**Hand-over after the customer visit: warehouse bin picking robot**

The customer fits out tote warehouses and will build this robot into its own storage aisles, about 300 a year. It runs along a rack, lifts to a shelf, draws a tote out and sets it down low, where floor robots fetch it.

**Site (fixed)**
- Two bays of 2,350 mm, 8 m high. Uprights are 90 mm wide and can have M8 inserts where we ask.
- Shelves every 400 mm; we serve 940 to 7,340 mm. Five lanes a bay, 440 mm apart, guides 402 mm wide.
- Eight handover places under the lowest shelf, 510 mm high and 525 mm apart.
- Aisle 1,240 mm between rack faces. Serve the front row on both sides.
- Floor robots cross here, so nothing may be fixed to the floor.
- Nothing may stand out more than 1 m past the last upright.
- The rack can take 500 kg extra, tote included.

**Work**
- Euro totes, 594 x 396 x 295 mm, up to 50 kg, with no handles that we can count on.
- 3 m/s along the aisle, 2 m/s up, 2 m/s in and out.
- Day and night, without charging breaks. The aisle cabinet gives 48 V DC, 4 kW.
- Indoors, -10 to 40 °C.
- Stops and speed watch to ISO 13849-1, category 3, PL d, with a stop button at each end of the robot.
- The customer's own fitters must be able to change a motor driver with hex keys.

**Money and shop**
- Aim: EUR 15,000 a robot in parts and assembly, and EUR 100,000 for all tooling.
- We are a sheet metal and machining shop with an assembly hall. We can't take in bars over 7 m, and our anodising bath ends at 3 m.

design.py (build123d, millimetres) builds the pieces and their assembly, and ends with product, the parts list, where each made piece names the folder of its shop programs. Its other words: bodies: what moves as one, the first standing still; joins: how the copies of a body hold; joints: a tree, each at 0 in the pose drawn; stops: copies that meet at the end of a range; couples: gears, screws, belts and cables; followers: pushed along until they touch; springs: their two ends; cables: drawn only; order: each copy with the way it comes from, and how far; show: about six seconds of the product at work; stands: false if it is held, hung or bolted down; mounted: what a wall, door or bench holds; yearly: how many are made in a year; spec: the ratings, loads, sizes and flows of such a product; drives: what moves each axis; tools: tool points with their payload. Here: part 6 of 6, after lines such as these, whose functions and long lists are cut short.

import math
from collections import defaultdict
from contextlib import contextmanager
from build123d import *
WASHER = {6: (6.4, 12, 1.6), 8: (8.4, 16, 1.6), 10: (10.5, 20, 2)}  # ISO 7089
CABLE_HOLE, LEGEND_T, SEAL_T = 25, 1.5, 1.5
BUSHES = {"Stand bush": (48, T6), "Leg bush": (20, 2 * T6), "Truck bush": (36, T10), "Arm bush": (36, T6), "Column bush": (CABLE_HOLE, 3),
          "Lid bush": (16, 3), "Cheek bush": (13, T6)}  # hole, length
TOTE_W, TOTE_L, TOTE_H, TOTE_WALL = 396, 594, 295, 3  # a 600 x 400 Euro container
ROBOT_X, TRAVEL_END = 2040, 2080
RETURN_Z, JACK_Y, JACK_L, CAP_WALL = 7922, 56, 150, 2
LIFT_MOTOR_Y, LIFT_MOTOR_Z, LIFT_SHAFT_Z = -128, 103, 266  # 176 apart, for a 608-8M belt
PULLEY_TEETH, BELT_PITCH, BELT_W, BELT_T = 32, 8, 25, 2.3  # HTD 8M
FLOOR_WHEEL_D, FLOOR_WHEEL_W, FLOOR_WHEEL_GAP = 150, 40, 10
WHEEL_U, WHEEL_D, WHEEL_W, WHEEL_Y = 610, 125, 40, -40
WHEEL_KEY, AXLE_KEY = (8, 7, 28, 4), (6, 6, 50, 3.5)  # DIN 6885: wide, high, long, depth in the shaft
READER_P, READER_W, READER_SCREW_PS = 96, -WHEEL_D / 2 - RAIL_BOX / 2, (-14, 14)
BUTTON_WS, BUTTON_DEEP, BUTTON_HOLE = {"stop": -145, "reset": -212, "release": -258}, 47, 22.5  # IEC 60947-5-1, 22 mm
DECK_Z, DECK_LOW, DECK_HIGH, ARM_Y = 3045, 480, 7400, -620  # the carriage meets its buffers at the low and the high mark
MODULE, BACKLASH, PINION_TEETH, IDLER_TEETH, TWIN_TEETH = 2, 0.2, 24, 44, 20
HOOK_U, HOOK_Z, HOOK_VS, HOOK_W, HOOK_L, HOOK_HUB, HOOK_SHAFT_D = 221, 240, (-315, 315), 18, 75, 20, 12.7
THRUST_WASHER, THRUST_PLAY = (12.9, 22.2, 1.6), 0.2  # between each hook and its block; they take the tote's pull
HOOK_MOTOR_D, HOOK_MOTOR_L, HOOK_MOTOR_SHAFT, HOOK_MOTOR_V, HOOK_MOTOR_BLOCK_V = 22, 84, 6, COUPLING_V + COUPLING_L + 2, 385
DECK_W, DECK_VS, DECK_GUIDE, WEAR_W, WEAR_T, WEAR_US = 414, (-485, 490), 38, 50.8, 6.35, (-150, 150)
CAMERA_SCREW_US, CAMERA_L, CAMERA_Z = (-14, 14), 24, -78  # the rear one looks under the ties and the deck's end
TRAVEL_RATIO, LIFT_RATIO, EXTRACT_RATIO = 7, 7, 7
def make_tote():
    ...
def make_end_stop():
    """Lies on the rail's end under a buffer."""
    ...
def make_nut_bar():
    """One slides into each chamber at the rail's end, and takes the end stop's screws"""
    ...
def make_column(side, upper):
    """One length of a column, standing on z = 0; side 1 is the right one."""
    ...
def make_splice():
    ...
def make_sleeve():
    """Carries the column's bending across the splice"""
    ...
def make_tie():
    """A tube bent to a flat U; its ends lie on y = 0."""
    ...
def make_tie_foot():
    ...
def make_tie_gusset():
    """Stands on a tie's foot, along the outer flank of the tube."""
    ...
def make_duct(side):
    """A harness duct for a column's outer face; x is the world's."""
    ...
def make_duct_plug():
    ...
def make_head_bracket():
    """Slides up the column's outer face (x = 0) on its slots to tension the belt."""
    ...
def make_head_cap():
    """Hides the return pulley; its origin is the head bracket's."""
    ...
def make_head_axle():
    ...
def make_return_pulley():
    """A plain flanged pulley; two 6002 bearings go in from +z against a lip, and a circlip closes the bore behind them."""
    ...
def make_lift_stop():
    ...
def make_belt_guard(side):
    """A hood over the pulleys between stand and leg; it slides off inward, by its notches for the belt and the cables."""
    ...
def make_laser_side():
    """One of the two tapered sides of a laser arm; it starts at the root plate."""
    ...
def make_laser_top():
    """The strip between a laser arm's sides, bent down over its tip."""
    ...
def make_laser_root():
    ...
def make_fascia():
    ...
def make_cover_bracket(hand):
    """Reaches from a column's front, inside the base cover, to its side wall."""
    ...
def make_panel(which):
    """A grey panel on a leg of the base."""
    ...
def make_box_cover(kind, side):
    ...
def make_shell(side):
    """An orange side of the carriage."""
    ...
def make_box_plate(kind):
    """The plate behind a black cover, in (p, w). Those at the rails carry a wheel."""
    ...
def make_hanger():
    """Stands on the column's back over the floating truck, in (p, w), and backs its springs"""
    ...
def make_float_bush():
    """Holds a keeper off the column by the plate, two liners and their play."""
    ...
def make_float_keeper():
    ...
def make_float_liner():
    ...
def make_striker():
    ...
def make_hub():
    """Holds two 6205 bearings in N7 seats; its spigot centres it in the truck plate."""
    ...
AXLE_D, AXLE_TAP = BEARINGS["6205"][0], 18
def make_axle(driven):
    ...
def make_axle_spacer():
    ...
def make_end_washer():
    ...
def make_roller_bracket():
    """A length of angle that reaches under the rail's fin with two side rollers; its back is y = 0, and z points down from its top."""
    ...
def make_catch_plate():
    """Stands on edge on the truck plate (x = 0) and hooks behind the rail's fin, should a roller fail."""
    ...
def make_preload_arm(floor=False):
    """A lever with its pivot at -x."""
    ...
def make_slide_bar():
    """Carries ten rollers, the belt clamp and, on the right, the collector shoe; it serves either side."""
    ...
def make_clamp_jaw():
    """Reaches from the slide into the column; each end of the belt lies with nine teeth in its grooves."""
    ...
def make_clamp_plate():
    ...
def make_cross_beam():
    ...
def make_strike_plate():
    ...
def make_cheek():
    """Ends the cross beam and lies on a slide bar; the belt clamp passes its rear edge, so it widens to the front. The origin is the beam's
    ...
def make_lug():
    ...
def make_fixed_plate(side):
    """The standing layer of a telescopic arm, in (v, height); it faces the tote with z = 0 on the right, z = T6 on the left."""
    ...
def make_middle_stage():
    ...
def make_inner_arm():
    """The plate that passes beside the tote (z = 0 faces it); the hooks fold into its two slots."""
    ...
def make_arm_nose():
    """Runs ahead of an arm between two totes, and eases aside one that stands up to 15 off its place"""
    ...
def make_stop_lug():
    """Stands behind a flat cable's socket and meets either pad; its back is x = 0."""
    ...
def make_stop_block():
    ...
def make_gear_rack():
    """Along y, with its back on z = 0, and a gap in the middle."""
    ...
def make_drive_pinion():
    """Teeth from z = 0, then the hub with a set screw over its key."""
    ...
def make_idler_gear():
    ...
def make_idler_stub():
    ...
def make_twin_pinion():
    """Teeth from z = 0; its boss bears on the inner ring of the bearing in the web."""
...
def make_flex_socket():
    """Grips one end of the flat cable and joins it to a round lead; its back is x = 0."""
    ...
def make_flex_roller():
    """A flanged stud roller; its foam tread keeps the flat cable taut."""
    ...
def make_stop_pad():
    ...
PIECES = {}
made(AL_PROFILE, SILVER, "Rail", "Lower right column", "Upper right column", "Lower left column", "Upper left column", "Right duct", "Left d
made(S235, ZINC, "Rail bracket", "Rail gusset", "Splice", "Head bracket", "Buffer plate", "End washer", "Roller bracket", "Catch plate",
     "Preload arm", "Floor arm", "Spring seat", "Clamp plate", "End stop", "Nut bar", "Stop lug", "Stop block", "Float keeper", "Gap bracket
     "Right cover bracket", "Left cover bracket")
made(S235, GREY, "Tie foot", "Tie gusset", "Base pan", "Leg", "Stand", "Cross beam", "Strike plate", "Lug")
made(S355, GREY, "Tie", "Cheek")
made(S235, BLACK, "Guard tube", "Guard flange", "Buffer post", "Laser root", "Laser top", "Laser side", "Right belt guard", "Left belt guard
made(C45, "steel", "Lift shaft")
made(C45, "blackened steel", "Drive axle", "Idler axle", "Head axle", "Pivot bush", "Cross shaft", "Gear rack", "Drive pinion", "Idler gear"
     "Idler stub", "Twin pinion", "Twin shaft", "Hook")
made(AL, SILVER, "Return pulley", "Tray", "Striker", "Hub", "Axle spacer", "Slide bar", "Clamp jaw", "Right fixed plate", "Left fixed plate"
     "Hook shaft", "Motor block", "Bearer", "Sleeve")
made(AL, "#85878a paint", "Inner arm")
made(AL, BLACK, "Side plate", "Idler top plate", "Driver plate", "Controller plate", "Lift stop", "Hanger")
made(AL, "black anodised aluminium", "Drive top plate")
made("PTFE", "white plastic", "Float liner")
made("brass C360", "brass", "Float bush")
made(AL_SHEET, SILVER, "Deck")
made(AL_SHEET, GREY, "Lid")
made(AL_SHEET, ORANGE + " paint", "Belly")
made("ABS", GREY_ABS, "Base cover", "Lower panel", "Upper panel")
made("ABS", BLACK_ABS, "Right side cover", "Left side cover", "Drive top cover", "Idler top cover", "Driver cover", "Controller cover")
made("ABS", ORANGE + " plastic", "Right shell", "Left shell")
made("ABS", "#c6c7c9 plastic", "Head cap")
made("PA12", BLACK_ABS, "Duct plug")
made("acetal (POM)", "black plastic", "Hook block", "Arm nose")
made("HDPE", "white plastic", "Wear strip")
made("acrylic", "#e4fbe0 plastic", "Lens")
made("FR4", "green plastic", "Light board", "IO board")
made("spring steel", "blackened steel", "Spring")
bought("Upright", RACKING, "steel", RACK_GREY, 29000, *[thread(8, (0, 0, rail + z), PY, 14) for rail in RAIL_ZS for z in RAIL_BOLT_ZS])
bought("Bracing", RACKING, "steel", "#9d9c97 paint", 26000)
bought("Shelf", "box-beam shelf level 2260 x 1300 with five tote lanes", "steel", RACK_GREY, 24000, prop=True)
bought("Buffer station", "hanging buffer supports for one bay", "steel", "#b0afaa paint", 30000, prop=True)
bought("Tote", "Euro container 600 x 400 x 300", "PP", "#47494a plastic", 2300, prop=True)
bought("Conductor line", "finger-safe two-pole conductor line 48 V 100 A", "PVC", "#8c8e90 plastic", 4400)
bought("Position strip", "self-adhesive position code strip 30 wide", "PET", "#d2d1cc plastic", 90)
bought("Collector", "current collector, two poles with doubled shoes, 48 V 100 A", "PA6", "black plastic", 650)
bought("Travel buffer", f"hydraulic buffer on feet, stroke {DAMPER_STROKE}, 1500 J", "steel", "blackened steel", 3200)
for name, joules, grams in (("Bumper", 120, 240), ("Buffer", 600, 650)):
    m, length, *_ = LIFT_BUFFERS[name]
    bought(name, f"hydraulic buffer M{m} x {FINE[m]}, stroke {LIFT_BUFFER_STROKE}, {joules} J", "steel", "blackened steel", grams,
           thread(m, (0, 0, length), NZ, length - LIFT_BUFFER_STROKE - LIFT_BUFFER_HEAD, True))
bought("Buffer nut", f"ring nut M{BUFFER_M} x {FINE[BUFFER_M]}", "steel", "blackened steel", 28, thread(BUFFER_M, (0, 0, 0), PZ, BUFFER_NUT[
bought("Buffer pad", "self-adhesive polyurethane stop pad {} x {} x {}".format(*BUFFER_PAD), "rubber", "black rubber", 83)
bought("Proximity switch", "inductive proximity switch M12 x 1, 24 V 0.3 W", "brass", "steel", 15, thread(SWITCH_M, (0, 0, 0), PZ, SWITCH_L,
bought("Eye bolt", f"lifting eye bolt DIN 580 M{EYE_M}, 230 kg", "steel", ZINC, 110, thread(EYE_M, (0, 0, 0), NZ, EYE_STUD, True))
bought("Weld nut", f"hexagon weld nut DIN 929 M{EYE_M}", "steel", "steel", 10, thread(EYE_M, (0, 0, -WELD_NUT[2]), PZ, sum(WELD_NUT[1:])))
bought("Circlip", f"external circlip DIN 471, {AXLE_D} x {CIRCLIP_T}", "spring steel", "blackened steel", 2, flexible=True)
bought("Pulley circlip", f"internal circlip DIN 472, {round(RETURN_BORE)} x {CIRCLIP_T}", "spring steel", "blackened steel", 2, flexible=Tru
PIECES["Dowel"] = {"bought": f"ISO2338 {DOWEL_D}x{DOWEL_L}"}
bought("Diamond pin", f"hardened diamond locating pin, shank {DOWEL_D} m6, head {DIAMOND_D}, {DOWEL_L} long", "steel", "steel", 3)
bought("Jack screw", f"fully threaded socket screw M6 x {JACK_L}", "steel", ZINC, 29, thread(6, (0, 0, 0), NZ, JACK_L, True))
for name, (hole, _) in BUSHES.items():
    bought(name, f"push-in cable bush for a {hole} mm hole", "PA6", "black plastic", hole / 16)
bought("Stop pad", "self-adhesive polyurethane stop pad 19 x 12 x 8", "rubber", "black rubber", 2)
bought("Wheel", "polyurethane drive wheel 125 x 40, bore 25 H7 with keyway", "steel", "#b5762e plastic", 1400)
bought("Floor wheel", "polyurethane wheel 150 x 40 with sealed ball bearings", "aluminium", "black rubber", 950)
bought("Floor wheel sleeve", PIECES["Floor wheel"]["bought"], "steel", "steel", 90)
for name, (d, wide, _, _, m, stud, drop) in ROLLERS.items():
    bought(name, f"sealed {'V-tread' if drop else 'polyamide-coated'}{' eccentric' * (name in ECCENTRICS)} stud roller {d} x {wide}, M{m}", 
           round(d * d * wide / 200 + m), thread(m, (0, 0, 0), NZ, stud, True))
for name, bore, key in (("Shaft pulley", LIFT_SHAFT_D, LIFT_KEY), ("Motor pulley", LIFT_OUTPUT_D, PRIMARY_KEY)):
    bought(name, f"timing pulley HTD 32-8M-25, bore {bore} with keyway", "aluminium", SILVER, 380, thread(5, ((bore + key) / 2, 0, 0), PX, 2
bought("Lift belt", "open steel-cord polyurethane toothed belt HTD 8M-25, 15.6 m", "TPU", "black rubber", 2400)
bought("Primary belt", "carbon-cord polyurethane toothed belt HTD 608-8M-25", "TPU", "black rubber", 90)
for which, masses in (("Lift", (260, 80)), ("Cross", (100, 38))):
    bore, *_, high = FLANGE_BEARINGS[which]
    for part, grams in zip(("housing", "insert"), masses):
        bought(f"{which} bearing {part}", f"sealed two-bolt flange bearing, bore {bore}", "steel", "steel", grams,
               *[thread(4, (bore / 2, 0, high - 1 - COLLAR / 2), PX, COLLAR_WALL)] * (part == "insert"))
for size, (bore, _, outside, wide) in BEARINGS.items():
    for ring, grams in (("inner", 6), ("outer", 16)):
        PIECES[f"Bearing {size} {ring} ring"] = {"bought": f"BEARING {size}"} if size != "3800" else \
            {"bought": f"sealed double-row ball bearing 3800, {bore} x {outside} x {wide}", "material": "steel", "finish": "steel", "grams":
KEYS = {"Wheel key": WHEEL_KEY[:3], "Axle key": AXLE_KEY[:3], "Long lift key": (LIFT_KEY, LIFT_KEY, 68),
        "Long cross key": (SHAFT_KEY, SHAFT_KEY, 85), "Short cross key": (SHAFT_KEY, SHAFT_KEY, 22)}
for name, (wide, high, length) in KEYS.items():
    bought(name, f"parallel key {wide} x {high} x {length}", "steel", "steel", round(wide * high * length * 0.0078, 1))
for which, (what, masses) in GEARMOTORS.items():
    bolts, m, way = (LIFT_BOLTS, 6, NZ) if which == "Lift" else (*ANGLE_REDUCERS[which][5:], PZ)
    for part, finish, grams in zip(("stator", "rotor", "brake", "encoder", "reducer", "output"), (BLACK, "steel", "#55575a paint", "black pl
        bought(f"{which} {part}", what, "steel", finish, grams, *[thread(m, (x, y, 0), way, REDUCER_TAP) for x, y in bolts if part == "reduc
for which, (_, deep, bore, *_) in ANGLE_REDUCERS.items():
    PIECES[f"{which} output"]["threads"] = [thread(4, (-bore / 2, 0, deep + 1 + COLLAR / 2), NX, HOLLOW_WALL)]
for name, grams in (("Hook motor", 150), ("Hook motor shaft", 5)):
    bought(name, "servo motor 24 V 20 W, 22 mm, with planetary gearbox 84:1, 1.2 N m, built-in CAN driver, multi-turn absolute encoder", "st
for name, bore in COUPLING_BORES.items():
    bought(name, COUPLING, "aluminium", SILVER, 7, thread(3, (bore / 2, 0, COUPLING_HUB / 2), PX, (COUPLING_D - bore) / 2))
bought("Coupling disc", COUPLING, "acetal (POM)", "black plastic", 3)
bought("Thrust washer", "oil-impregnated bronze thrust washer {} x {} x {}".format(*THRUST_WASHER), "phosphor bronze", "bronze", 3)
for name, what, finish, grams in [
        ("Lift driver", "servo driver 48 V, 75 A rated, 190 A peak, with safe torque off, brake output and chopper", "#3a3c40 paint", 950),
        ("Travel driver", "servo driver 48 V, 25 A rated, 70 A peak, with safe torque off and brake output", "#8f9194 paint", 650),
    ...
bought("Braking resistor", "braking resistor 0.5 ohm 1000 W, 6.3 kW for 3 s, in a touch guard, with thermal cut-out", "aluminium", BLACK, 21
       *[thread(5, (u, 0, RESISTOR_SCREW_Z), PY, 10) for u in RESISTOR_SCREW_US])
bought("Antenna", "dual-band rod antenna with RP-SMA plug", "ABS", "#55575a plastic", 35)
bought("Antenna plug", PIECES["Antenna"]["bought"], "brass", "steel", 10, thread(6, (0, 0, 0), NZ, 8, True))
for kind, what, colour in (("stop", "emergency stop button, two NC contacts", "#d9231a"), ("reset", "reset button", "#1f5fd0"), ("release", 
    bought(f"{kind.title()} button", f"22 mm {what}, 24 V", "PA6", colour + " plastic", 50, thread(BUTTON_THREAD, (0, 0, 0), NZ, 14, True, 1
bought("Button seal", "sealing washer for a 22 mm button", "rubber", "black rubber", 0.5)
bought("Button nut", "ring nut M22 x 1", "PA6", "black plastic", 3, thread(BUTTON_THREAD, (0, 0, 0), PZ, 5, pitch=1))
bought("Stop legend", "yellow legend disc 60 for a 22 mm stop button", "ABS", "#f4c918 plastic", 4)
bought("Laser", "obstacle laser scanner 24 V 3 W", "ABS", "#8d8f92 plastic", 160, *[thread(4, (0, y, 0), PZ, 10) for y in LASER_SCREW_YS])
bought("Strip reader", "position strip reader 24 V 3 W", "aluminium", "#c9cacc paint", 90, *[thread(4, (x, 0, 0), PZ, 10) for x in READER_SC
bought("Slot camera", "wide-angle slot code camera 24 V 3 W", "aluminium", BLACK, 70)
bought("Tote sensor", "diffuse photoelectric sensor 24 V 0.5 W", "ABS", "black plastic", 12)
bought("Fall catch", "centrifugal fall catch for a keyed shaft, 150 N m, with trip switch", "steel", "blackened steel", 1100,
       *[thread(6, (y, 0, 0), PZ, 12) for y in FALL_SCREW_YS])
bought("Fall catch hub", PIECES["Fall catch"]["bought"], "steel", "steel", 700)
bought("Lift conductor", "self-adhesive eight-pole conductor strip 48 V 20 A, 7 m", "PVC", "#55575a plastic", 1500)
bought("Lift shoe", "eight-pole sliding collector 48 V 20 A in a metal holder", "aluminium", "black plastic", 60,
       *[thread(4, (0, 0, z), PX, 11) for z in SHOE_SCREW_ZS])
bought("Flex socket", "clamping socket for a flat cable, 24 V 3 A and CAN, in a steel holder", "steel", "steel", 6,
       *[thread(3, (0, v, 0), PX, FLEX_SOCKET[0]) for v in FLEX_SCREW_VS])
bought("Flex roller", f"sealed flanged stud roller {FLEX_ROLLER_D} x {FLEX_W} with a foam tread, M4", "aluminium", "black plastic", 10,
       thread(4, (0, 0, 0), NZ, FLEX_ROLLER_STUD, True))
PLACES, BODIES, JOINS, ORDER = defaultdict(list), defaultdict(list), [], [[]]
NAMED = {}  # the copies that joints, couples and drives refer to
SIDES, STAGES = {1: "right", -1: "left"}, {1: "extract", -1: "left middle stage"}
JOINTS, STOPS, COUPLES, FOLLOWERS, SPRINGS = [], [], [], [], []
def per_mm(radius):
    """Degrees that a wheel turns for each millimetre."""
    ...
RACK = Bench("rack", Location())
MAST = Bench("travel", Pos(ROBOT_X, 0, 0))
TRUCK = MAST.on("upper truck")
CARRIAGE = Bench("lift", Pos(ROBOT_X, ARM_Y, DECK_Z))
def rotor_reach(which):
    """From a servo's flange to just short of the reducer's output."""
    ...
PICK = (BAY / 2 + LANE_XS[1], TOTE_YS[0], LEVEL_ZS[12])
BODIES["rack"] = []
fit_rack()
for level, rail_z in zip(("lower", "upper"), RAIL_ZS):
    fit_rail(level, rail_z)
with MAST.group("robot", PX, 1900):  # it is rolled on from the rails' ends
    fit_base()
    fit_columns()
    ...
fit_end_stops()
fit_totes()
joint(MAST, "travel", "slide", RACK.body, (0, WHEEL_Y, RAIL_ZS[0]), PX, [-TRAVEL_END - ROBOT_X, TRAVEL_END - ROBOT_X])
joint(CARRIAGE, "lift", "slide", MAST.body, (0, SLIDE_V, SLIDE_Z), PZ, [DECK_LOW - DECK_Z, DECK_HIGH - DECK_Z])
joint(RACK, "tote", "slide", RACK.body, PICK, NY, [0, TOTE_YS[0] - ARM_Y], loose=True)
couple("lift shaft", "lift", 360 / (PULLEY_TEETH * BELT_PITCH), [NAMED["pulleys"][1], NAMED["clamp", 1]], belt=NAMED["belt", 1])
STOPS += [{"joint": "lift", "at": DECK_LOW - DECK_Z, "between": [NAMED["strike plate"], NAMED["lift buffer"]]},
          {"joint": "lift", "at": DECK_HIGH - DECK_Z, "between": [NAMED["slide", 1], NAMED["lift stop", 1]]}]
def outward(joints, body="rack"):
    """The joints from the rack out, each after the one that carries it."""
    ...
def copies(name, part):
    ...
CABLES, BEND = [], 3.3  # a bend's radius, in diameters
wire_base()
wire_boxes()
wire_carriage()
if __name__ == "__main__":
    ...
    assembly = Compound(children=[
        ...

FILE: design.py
        *copies("Lift bearing housing", make_flange_housing("Lift")),  # Lift bearing housing
        *copies("Lift bearing insert", make_flange_insert("Lift")),  # Lift bearing insert
        *copies("Laser root", make_laser_root()),  # Laser root
        *copies("Laser top", make_laser_top()),  # Laser top
        *copies("Laser side", make_laser_side()),  # Laser side
        *copies("Laser", make_laser()),  # Laser
        *copies("Lower right column", make_column(1, upper=False)),  # Lower right column
        *copies("Upper right column", make_column(1, upper=True)),  # Upper right column
        *copies("Splice", make_splice()),  # Splice
        *copies("Sleeve", make_sleeve()),  # Sleeve
        *copies("Dowel", make_dowel()),  # Dowel
        *copies("Diamond pin", make_diamond_pin()),  # Diamond pin
        *copies("Proximity switch", make_switch()),  # Proximity switch
        *copies("Lift conductor", make_lift_conductor()),  # Lift conductor
        *copies("Column bush", make_bush(*BUSHES["Column bush"])),  # Column bush
        *copies("Lower left column", make_column(-1, upper=False)),  # Lower left column
        *copies("Upper left column", make_column(-1, upper=True)),  # Upper left column
        *copies("Tie", make_tie()),  # Tie
        *copies("Tie foot", make_tie_foot()),  # Tie foot
        *copies("Tie gusset", make_tie_gusset()),  # Tie gusset
        *copies("Cross beam", make_cross_beam()),  # Cross beam
        *copies("Strike plate", make_strike_plate()),  # Strike plate
        *copies("Lug", make_lug()),  # Lug
        *copies("Cheek", make_cheek()),  # Cheek
        *copies("Cheek bush", make_bush(*BUSHES["Cheek bush"])),  # Cheek bush
        *copies("Right fixed plate", make_fixed_plate(1)),  # Right fixed plate
        *copies("Arm bush", make_bush(*BUSHES["Arm bush"])),  # Arm bush
        *copies("V roller", make_roller("V roller")),  # V roller
        *copies("Flex socket", make_flex_socket()),  # Flex socket
        *copies("Stop lug", make_stop_lug()),  # Stop lug
        *copies("Middle stage", make_middle_stage()),  # Middle stage
        *copies("Bearing 3800 outer ring", make_bearing("3800", outer=True)),  # Bearing 3800 outer ring
        *copies("Bearing 3800 inner ring", make_bearing("3800", outer=False)),  # Bearing 3800 inner ring
        *copies("Twin shaft", make_twin_shaft()),  # Twin shaft
        *copies("Twin pinion", make_twin_pinion()),  # Twin pinion
        *copies("Gear rack", make_gear_rack()),  # Gear rack
        *copies("Inner arm", make_inner_arm()),  # Inner arm
        *copies("Hook block", make_hook_block()),  # Hook block
        *copies("Hook", make_hook()),  # Hook
        *copies("Thrust washer", make_ring(*THRUST_WASHER)),  # Thrust washer
        *copies("Hook shaft", make_hook_shaft()),  # Hook shaft
        *copies("Coupling shaft hub", make_coupling_hub(HOOK_SHAFT_D)),  # Coupling shaft hub
        *copies("Coupling disc", make_coupling_disc()),  # Coupling disc
        *copies("Coupling motor hub", make_coupling_hub(HOOK_MOTOR_SHAFT)),  # Coupling motor hub
        *copies("Motor block", make_hook_block(motor=True)),  # Motor block
        *copies("Stop pad", make_stop_pad()),  # Stop pad
        *copies("Stop block", make_stop_block()),  # Stop block
        *copies("Flex roller", make_flex_roller()),  # Flex roller
        *copies("Arm nose", make_arm_nose()),  # Arm nose
        *copies("Hook motor", make_hook_motor()),  # Hook motor
        *copies("Hook motor shaft", make_hook_motor_shaft()),  # Hook motor shaft
        *copies("Extract reducer", make_angle_reducer("Extract")),  # Extract reducer

        *copies("Extract output", make_hollow_output("Extract")),  # Extract output
        *copies("Extract stator", make_stator("Extract")),  # Extract stator
        *copies("Extract brake", make_brake("Extract")),  # Extract brake
        *copies("Extract encoder", make_encoder("Extract")),  # Extract encoder
        *copies("Extract rotor", make_rotor("Extract", rotor_reach("Extract"))),  # Extract rotor
        *copies("Cross shaft", make_cross_shaft()),  # Cross shaft
        *copies("Long cross key", make_key(*KEYS["Long cross key"])),  # Long cross key
        *copies("Drive pinion", make_drive_pinion()),  # Drive pinion
        *copies("Short cross key", make_key(*KEYS["Short cross key"])),  # Short cross key
        *copies("Bearer", make_bearer()),  # Bearer
        *copies("Slot camera", make_camera(CAMERA_SCREW_US, through=True)),  # Slot camera
        *copies("Tote sensor", make_tote_sensor()),  # Tote sensor
        *copies("Left fixed plate", make_fixed_plate(-1)),  # Left fixed plate
        *copies("Cross bearing housing", make_flange_housing("Cross")),  # Cross bearing housing
        *copies("Cross bearing insert", make_flange_insert("Cross")),  # Cross bearing insert
        *copies("Idler gear", make_idler_gear()),  # Idler gear
        *copies("Bearing 6001 outer ring", make_bearing("6001", outer=True)),  # Bearing 6001 outer ring
        *copies("Bearing 6001 inner ring", make_bearing("6001", outer=False)),  # Bearing 6001 inner ring
        *copies("Idler stub", make_idler_stub()),  # Idler stub
        *copies("Deck", make_deck()),  # Deck
        *copies("Wear strip", make_wear_strip()),  # Wear strip
        *copies("Gap bracket", make_gap_bracket()),  # Gap bracket
        *copies("Extract driver", make_unit("Extract driver")),  # Extract driver
        *copies("IO board", make_io_board()),  # IO board
        *copies("Slide bar", make_slide_bar()),  # Slide bar
        *copies("Lift roller", make_roller("Lift roller")),  # Lift roller
        *copies("Edge roller", make_roller("Edge roller")),  # Edge roller
        *copies("Clamp jaw", make_clamp_jaw()),  # Clamp jaw
        *copies("Clamp plate", make_clamp_plate()),  # Clamp plate
        *copies("Lift shoe", make_lift_shoe()),  # Lift shoe
        *copies("Right shell", make_shell(1)),  # Right shell
        *copies("Light board", make_light_board()),  # Light board
        *copies("Lens", make_lens()),  # Lens
        *copies("Left shell", make_shell(-1)),  # Left shell
        *copies("Belly", make_belly()),  # Belly
        *copies("Lift stop", make_lift_stop()),  # Lift stop
        *copies("Bumper", make_lift_buffer("Bumper")),  # Bumper
        *copies("Head bracket", make_head_bracket()),  # Head bracket
        *copies("Return pulley", make_return_pulley()),  # Return pulley
        *copies("Bearing 6002 outer ring", make_bearing("6002", outer=True)),  # Bearing 6002 outer ring
        *copies("Bearing 6002 inner ring", make_bearing("6002", outer=False)),  # Bearing 6002 inner ring
        *copies("Pulley circlip", make_pulley_circlip()),  # Pulley circlip
        *copies("Head axle", make_head_axle()),  # Head axle
        *copies("Lift belt", make_belt(RETURN_Z - LIFT_SHAFT_Z)),  # Lift belt
        *copies("Right belt guard", make_belt_guard(1)),  # Right belt guard
        *copies("Left belt guard", make_belt_guard(-1)),  # Left belt guard
        *copies("Head cap", make_head_cap()),  # Head cap
        *copies("Eye bolt", make_eye_bolt()),  # Eye bolt
        *copies("Weld nut", make_weld_nut()),  # Weld nut
        *copies("Jack screw", make_screw("cap", 6, JACK_L)),  # Jack screw
        *copies("Side plate", make_box_plate("side")),  # Side plate
        *copies("Truck bush", make_bush(*BUSHES["Truck bush"])),  # Truck bush
        *copies("Preload arm", make_preload_arm()),  # Preload arm
        *copies("Side roller", make_roller("Side roller")),  # Side roller
        *copies("Strip reader", make_camera(READER_SCREW_PS)),  # Strip reader
        *copies("Roller bracket", make_roller_bracket()),  # Roller bracket
        *copies("Catch plate", make_catch_plate()),  # Catch plate
        *copies("Striker", make_striker()),  # Striker
        *copies("Hub", make_hub()),  # Hub
        *copies("Bearing 6205 outer ring", make_bearing("6205", outer=True)),  # Bearing 6205 outer ring
        *copies("Bearing 6205 inner ring", make_bearing("6205", outer=False)),  # Bearing 6205 inner ring
        *copies("Drive axle", make_axle(True)),  # Drive axle
        *copies("Axle spacer", make_axle_spacer()),  # Axle spacer
        *copies("Circlip", make_circlip()),  # Circlip
        *copies("Wheel key", make_key(*KEYS["Wheel key"])),  # Wheel key
        *copies("Axle key", make_key(*KEYS["Axle key"])),  # Axle key
        *copies("Travel reducer", make_angle_reducer("Travel")),  # Travel reducer
        *copies("Travel output", make_hollow_output("Travel")),  # Travel output
        *copies("Travel stator", make_stator("Travel")),  # Travel stator
        *copies("Travel brake", make_brake("Travel")),  # Travel brake
        *copies("Travel encoder", make_encoder("Travel")),  # Travel encoder
        *copies("Travel rotor", make_rotor("Travel", rotor_reach("Travel"))),  # Travel rotor
        *copies("Wheel", make_wheel(WHEEL_D, WHEEL_W, AXLE_D, WHEEL_KEY)),  # Wheel
        *copies("End washer", make_end_washer()),  # End washer
        *copies("Driver plate", make_box_plate("driver")),  # Driver plate
        *copies("Travel driver", make_unit("Travel driver")),  # Travel driver
        *copies("Branch fuses", make_unit("Branch fuses")),  # Branch fuses
        *copies("Float liner", make_float_liner()),  # Float liner
        *copies("Drive top plate", make_box_plate("drive top")),  # Drive top plate
        *copies("Float bush", make_float_bush()),  # Float bush
        *copies("Float keeper", make_float_keeper()),  # Float keeper
        *copies("Hanger", make_hanger()),  # Hanger
        *copies("Right duct", make_duct(1)),  # Right duct
        *copies("Duct plug", make_duct_plug()),  # Duct plug
        *copies("Right side cover", make_box_cover("side", 1)),  # Right side cover
        *copies("Button seal", make_ring(BUTTON_HOLE, 30, SEAL_T)),  # Button seal
        *copies("Stop legend", make_ring(BUTTON_HOLE, 60, LEGEND_T)),  # Stop legend
        *copies("Stop button", make_button("stop")),  # Stop button
        *copies("Button nut", make_ring(BUTTON_THREAD, 29, 5)),  # Button nut
        *copies("Reset button", make_button("reset")),  # Reset button
        *copies("Release button", make_button("release")),  # Release button
        *copies("Driver cover", make_box_cover("driver", 1)),  # Driver cover
        *copies("Drive top cover", make_box_cover("drive top", 1)),  # Drive top cover
        *copies("Lower panel", make_panel("lower")),  # Lower panel
        *copies("Upper panel", make_panel("upper")),  # Upper panel
        *copies("Collector", make_collector()),  # Collector
        *copies("Idler axle", make_axle(False)),  # Idler axle
        *copies("Controller plate", make_box_plate("controller")),  # Controller plate
        *copies("Motion controller", make_unit("Motion controller")),  # Motion controller
        *copies("Safety controller", make_unit("Safety controller")),  # Safety controller
        *copies("Wireless client", make_unit("Wireless client")),  # Wireless client
        *copies("Idler top plate", make_box_plate("idler top")),  # Idler top plate
        *copies("Left duct", make_duct(-1)),  # Left duct
        *copies("Left side cover", make_box_cover("side", -1)),  # Left side cover
        *copies("Controller cover", make_box_cover("controller", -1)),  # Controller cover
        *copies("Antenna plug", make_antenna_plug()),  # Antenna plug
        *copies("Antenna", make_antenna()),  # Antenna
        *copies("Idler top cover", make_box_cover("idler top", -1)),  # Idler top cover
        *copies("Right cover bracket", make_cover_bracket(1)),  # Right cover bracket
        *copies("Left cover bracket", make_cover_bracket(-1)),  # Left cover bracket
        *copies("Base cover", make_fascia()),  # Base cover
        *copies("End stop", make_end_stop()),  # End stop
        *copies("Nut bar", make_nut_bar()),  # Nut bar
        *copies("Travel buffer", make_travel_buffer()),  # Travel buffer
        *copies("Tote", make_tote()),  # Tote
        *copies("Button screw M4x8", make_screw("button", 4, 8)),  # Button screw M4x8
        *copies("Button screw M4x12", make_screw("button", 4, 12)),  # Button screw M4x12
        *copies("Button screw M5x10", make_screw("button", 5, 10)),  # Button screw M5x10
        *copies("Button screw M5x12", make_screw("button", 5, 12)),  # Button screw M5x12
        *copies("Button screw M6x8", make_screw("button", 6, 8)),  # Button screw M6x8
        *copies("Button screw M6x10", make_screw("button", 6, 10)),  # Button screw M6x10
        *copies("Button screw M6x12", make_screw("button", 6, 12)),  # Button screw M6x12
        *copies("Button screw M6x16", make_screw("button", 6, 16)),  # Button screw M6x16
        *copies("Button screw M8x16", make_screw("button", 8, 16)),  # Button screw M8x16
        *copies("Button screw M8x20", make_screw("button", 8, 20)),  # Button screw M8x20
        *copies("Cap screw M3x6", make_screw("cap", 3, 6)),  # Cap screw M3x6
        *copies("Cap screw M3x10", make_screw("cap", 3, 10)),  # Cap screw M3x10
        *copies("Cap screw M3x16", make_screw("cap", 3, 16)),  # Cap screw M3x16
        *copies("Cap screw M3x20", make_screw("cap", 3, 20)),  # Cap screw M3x20
        *copies("Cap screw M4x8", make_screw("cap", 4, 8)),  # Cap screw M4x8
        *copies("Cap screw M4x10", make_screw("cap", 4, 10)),  # Cap screw M4x10
        *copies("Cap screw M4x14", make_screw("cap", 4, 14)),  # Cap screw M4x14
        *copies("Cap screw M4x16", make_screw("cap", 4, 16)),  # Cap screw M4x16
        *copies("Cap screw M4x30", make_screw("cap", 4, 30)),  # Cap screw M4x30
        *copies("Cap screw M5x10", make_screw("cap", 5, 10)),  # Cap screw M5x10
        *copies("Cap screw M5x70", make_screw("cap", 5, 70)),  # Cap screw M5x70
        *copies("Cap screw M6x10", make_screw("cap", 6, 10)),  # Cap screw M6x10
        *copies("Cap screw M6x12", make_screw("cap", 6, 12)),  # Cap screw M6x12
        *copies("Cap screw M6x14", make_screw("cap", 6, 14)),  # Cap screw M6x14
        *copies("Cap screw M6x16", make_screw("cap", 6, 16)),  # Cap screw M6x16
        *copies("Cap screw M6x20", make_screw("cap", 6, 20)),  # Cap screw M6x20
        *copies("Cap screw M6x30", make_screw("cap", 6, 30)),  # Cap screw M6x30
        *copies("Cap screw M6x40", make_screw("cap", 6, 40)),  # Cap screw M6x40
        *copies("Cap screw M6x45", make_screw("cap", 6, 45)),  # Cap screw M6x45
        *copies("Cap screw M8x20", make_screw("cap", 8, 20)),  # Cap screw M8x20
        *copies("Cap screw M8x25", make_screw("cap", 8, 25)),  # Cap screw M8x25
        *copies("Cap screw M8x30", make_screw("cap", 8, 30)),  # Cap screw M8x30
        *copies("Cap screw M8x55", make_screw("cap", 8, 55)),  # Cap screw M8x55
        *copies("Cap screw M8x60", make_screw("cap", 8, 60)),  # Cap screw M8x60
        *copies("Cap screw M8x65", make_screw("cap", 8, 65)),  # Cap screw M8x65
        *copies("Cap screw M10x60", make_screw("cap", 10, 60)),  # Cap screw M10x60
        *copies("Clinch nut M4", make_clinch_nut(4)),  # Clinch nut M4
        *copies("Clinch nut M5", make_clinch_nut(5)),  # Clinch nut M5
        *copies("Nut M8", make_nut(8)),  # Nut M8
        *copies("Nut M10", make_nut(10)),  # Nut M10
        *copies("Nut M12", make_nut(12)),  # Nut M12
        *copies("Nut M20", make_nut(20)),  # Nut M20
        *copies("Set screw M3x6", make_screw("set", 3, 6)),  # Set screw M3x6
        *copies("Set screw M4x5", make_screw("set", 4, 5)),  # Set screw M4x5
        *copies("Set screw M4x6", make_screw("set", 4, 6)),  # Set screw M4x6
        *copies("Set screw M4x8", make_screw("set", 4, 8)),  # Set screw M4x8
        *copies("Set screw M5x12", make_screw("set", 5, 12)),  # Set screw M5x12
        *copies("Spacer M3x10", make_spacer(3, 10)),  # Spacer M3x10
        *copies("Spacer M5x45", make_spacer(5, 45)),  # Spacer M5x45
        *copies("Spacer M5x55", make_spacer(5, 55)),  # Spacer M5x55
        *copies("Spacer M5x70", make_spacer(5, 70)),  # Spacer M5x70
        *copies("Spacer M5x75", make_spacer(5, 75)),  # Spacer M5x75
        *copies("Spacer M5x100", make_spacer(5, 100)),  # Spacer M5x100
        *copies("Spacer M5x150", make_spacer(5, 150)),  # Spacer M5x150
        *copies("Spacer M6x100", make_spacer(6, 100)),  # Spacer M6x100
        *copies("Sunk screw M3x10", make_screw("sunk", 3, 10)),  # Sunk screw M3x10
        *copies("Sunk screw M3x12", make_screw("sunk", 3, 12)),  # Sunk screw M3x12
        *copies("Sunk screw M3x16", make_screw("sunk", 3, 16)),  # Sunk screw M3x16
        *copies("Sunk screw M4x14", make_screw("sunk", 4, 14)),  # Sunk screw M4x14
        *copies("Sunk screw M4x16", make_screw("sunk", 4, 16)),  # Sunk screw M4x16
        *copies("Sunk screw M4x20", make_screw("sunk", 4, 20)),  # Sunk screw M4x20
        *copies("Sunk screw M4x25", make_screw("sunk", 4, 25)),  # Sunk screw M4x25
        *copies("Sunk screw M5x16", make_screw("sunk", 5, 16)),  # Sunk screw M5x16
        *copies("Sunk screw M5x20", make_screw("sunk", 5, 20)),  # Sunk screw M5x20
        *copies("Sunk screw M6x12", make_screw("sunk", 6, 12)),  # Sunk screw M6x12
        *copies("Washer M6", make_ring(*WASHER[6])),  # Washer M6
        *copies("Washer M8", make_ring(*WASHER[8])),  # Washer M8
        *copies("Washer M10", make_ring(*WASHER[10])),  # Washer M10
    ])

EFFICIENCY, MESH = 0.95, 0.98  # of a reducer; of a belt or a pair of gears
TRAVEL_N = 2.39 * TRAVEL_RATIO * EFFICIENCY / (WHEEL_D / 2000)
LIFT_N = 7.96 * LIFT_RATIO * EFFICIENCY * MESH ** 2 / (PULLEY_TEETH * BELT_PITCH / math.pi / 2000)
EXTRACT_N = 1.27 * EXTRACT_RATIO * EFFICIENCY * MESH ** 2 / (MODULE * PINION_TEETH / 2000)
PICK_STROKE, HOOK_PLAY = (PICK[1] - ARM_Y) / 2, HOOK_VS[1] - (HOOK_W + TOTE_L) / 2
RUN = PICK[0] - ROBOT_X
IDLE_WHEELS = {"lower left wheel": RUN * per_mm(WHEEL_D / 2), "upper left wheel": RUN * per_mm(WHEEL_D / 2), "floor wheel": RUN * per_mm(FLOOR_WHEEL_D / 2)}
ROBOT_KG, RAILS_KG, FRAMES_KG = 220, 85, 252

product = {
    "name": "Workbin robot",
    "yearly": 300,
    "pieces": PIECES,
    "bodies": dict(BODIES),
    "joins": JOINS,
    "joints": outward(JOINTS),
    "stops": STOPS,
    "couples": COUPLES,
    "followers": FOLLOWERS,
    "springs": SPRINGS,
    # Full speed asks 3200 rpm of the travel servos and 3280 of the lift's. They are rated at 3000 and keep their power beyond it, which leaves
    # the lift 1140 N at 2 m/s for a loaded carriage of 1100 N.
    "drives": [
        *[{"joint": "travel", "by": NAMED[f"{level} right rotor"], "rated": round(TRAVEL_N), "peak": round(3 * TRAVEL_N), "speed": 3000, "brake": True}
          for level in ("lower", "upper")],
        {"joint": "lift", "by": NAMED["lift rotor"], "rated": round(LIFT_N), "peak": round(2.5 * LIFT_N), "speed": 2000, "brake": True},
        {"joint": "extract", "by": NAMED["extract rotor"], "rated": round(EXTRACT_N), "peak": round(3 * EXTRACT_N), "speed": 1050, "brake": True},  # the arms go twice as far and fast
        *[{"joint": f"{hand} hooks", "by": NAMED[f"{hand} hooks", "motor"], "rated": 1.2, "peak": 2, "speed": 360} for hand in SIDES.values()]],
    "tools": [{"on": NAMED["deck"], "at": CARRIAGE.point((0, 0, TOTE_H / 2)), "payload_kg": 50}],
    # Supply rails
    # - 48 V, 83 A (4 kW): conductor line, collector, 100 A fuse, two contactors in series, bus block; cores of 16 mm2. From the bus block:
    #   lift driver (75 A, 190 A peak); and, through its 63 A fuse and 2 x 10 mm2 up the right leg, the branch fuses in the driver box. From these:
    #   32 A each to the lower and upper travel driver (25 A, 70 A peak; 2 x 6 mm2, the upper one's inside the right column); 20 A to the extract
    #   driver (15 A, 35 A peak; 2 x 2.5 mm2 to the 20 A conductor strip in that column, and on from the shoe on the slide).
    #   The drivers' figures are motor currents; the bus gives only the power. A loaded lift at 2 m/s takes 57 A, steady travel 8 A, the extractor
    #   10 A and the converter 3 A. The motion controller shares out the 83 A, so peak torques come at low speed.
    # - 24 V, 10 A: the converter, fed through its own 10 A fuse ahead of the contactors and returned to the bus block, then the hold-up module and
    #   the terminal block. From there the trunk to the safety controller, which passes it on to the motion controller and the wireless client; and,
    #   with CAN and both stop channels, the control cable from driver to driver and to the I/O board.
    # Loads and inputs
    # - Lift motor, brake and encoder: lift driver, a cable each. Its chopper feeds the braking resistor, which takes 6.3 kW at 56 V; the stop of a
    #   loaded descent returns 3.0 kW, that of full travel 1.5 kW more, and steady work 330 W.
    # - Travel motors with their brakes (orange), encoders (green) and strip readers (grey): the travel driver in the same box.
    # - Extract motor with its brake, and encoder: extract driver. Hook servos: 24 V and CAN from the I/O board, through each arm's flat cable
    #   (high-flex, 9 x 0.5, eight cores: three each for 24 V and return, two for CAN).
    # - Light bars, slot cameras, the three tote sensors, the two gap sensors and the arms' home switch: I/O board. No fan is fitted.
    # - Lasers, the fall catch's switch and the hold-up module's power-fail contact: safety controller, through the terminal block. Stop, reset and
    #   release buttons, both travel limit switches and the lower lift limit switch: safety controller, by the cable to their box. Upper lift limit
    #   switch: upper travel driver's stop loop.
    # Stops
    # - Every stop (button, laser, limit switch, power cut) opens the two relays of the hook servos at once, and runs ramps that the safety controller
    #   watches: the lift at 3 m/s2, travel at 1.5 m/s2. Both travel drives follow one position, so each brakes the mass that it carries, the upper with
    #   340 N at most on a wheel pressed with 850 N. Only at standstill do the four brakes fall in, and the drivers' torque and both contactors drop.
    # - In a power cut the hold-up module keeps controllers, contactors and brake coils alive (120 W for 2 s), and braking feeds the drivers. A rising
    #   carriage that has no power, or whose driver fails, coasts to rest in 0.3 s at 8 m/s2, under 1 g, before its brake is let in: the tote stays down.
    # - If a travel driver fails, both travel brakes fall in; the ties then reach 250 MPa. On the extract's brake alone, a tote that comes in at full
    #   speed halts 0.2 m past home, on the deck.
    # - The safety controller compares the two strip readers, and trips if travel or lift runs faster than its ramp can stop before an end.
    # - The controller holds travel and lift until the arms are home, both end sensors of the deck are clear, and both gap sensors have been clear at
    #   the shelf; it sends the arms out only at a shelf's height. 48 V needs no earth.
    "cables": CABLES,
    "order": ORDER[0],
    "show": [{"move": {"travel": RUN, "lift": PICK[2] - DECK_Z, **IDLE_WHEELS}, "seconds": 2.4},
             {"move": {"extract": PICK_STROKE}, "seconds": 1.1},
             {"move": {"right hooks": 90, "left hooks": 90}, "seconds": 0.4},
             {"move": {"extract": PICK_STROKE - HOOK_PLAY / 2}, "seconds": 0.1},
             {"move": {"extract": -HOOK_PLAY / 2, "tote": 2 * PICK_STROKE}, "seconds": 1.5},
             {"light": True, "seconds": 0.5}],
    "stands": False,
    "mounted": NAMED["frames"],
    "spec": {"grams": 1000 * (ROBOT_KG + RAILS_KG + FRAMES_KG), "volts": 48, "watts": 4000,
             "loads": [{"on": NAMED["deck"], "newtons": 490, "way": [0, 0, -1], "at": CARRIAGE.point((0, 0, -WEAR_T))}]},
}
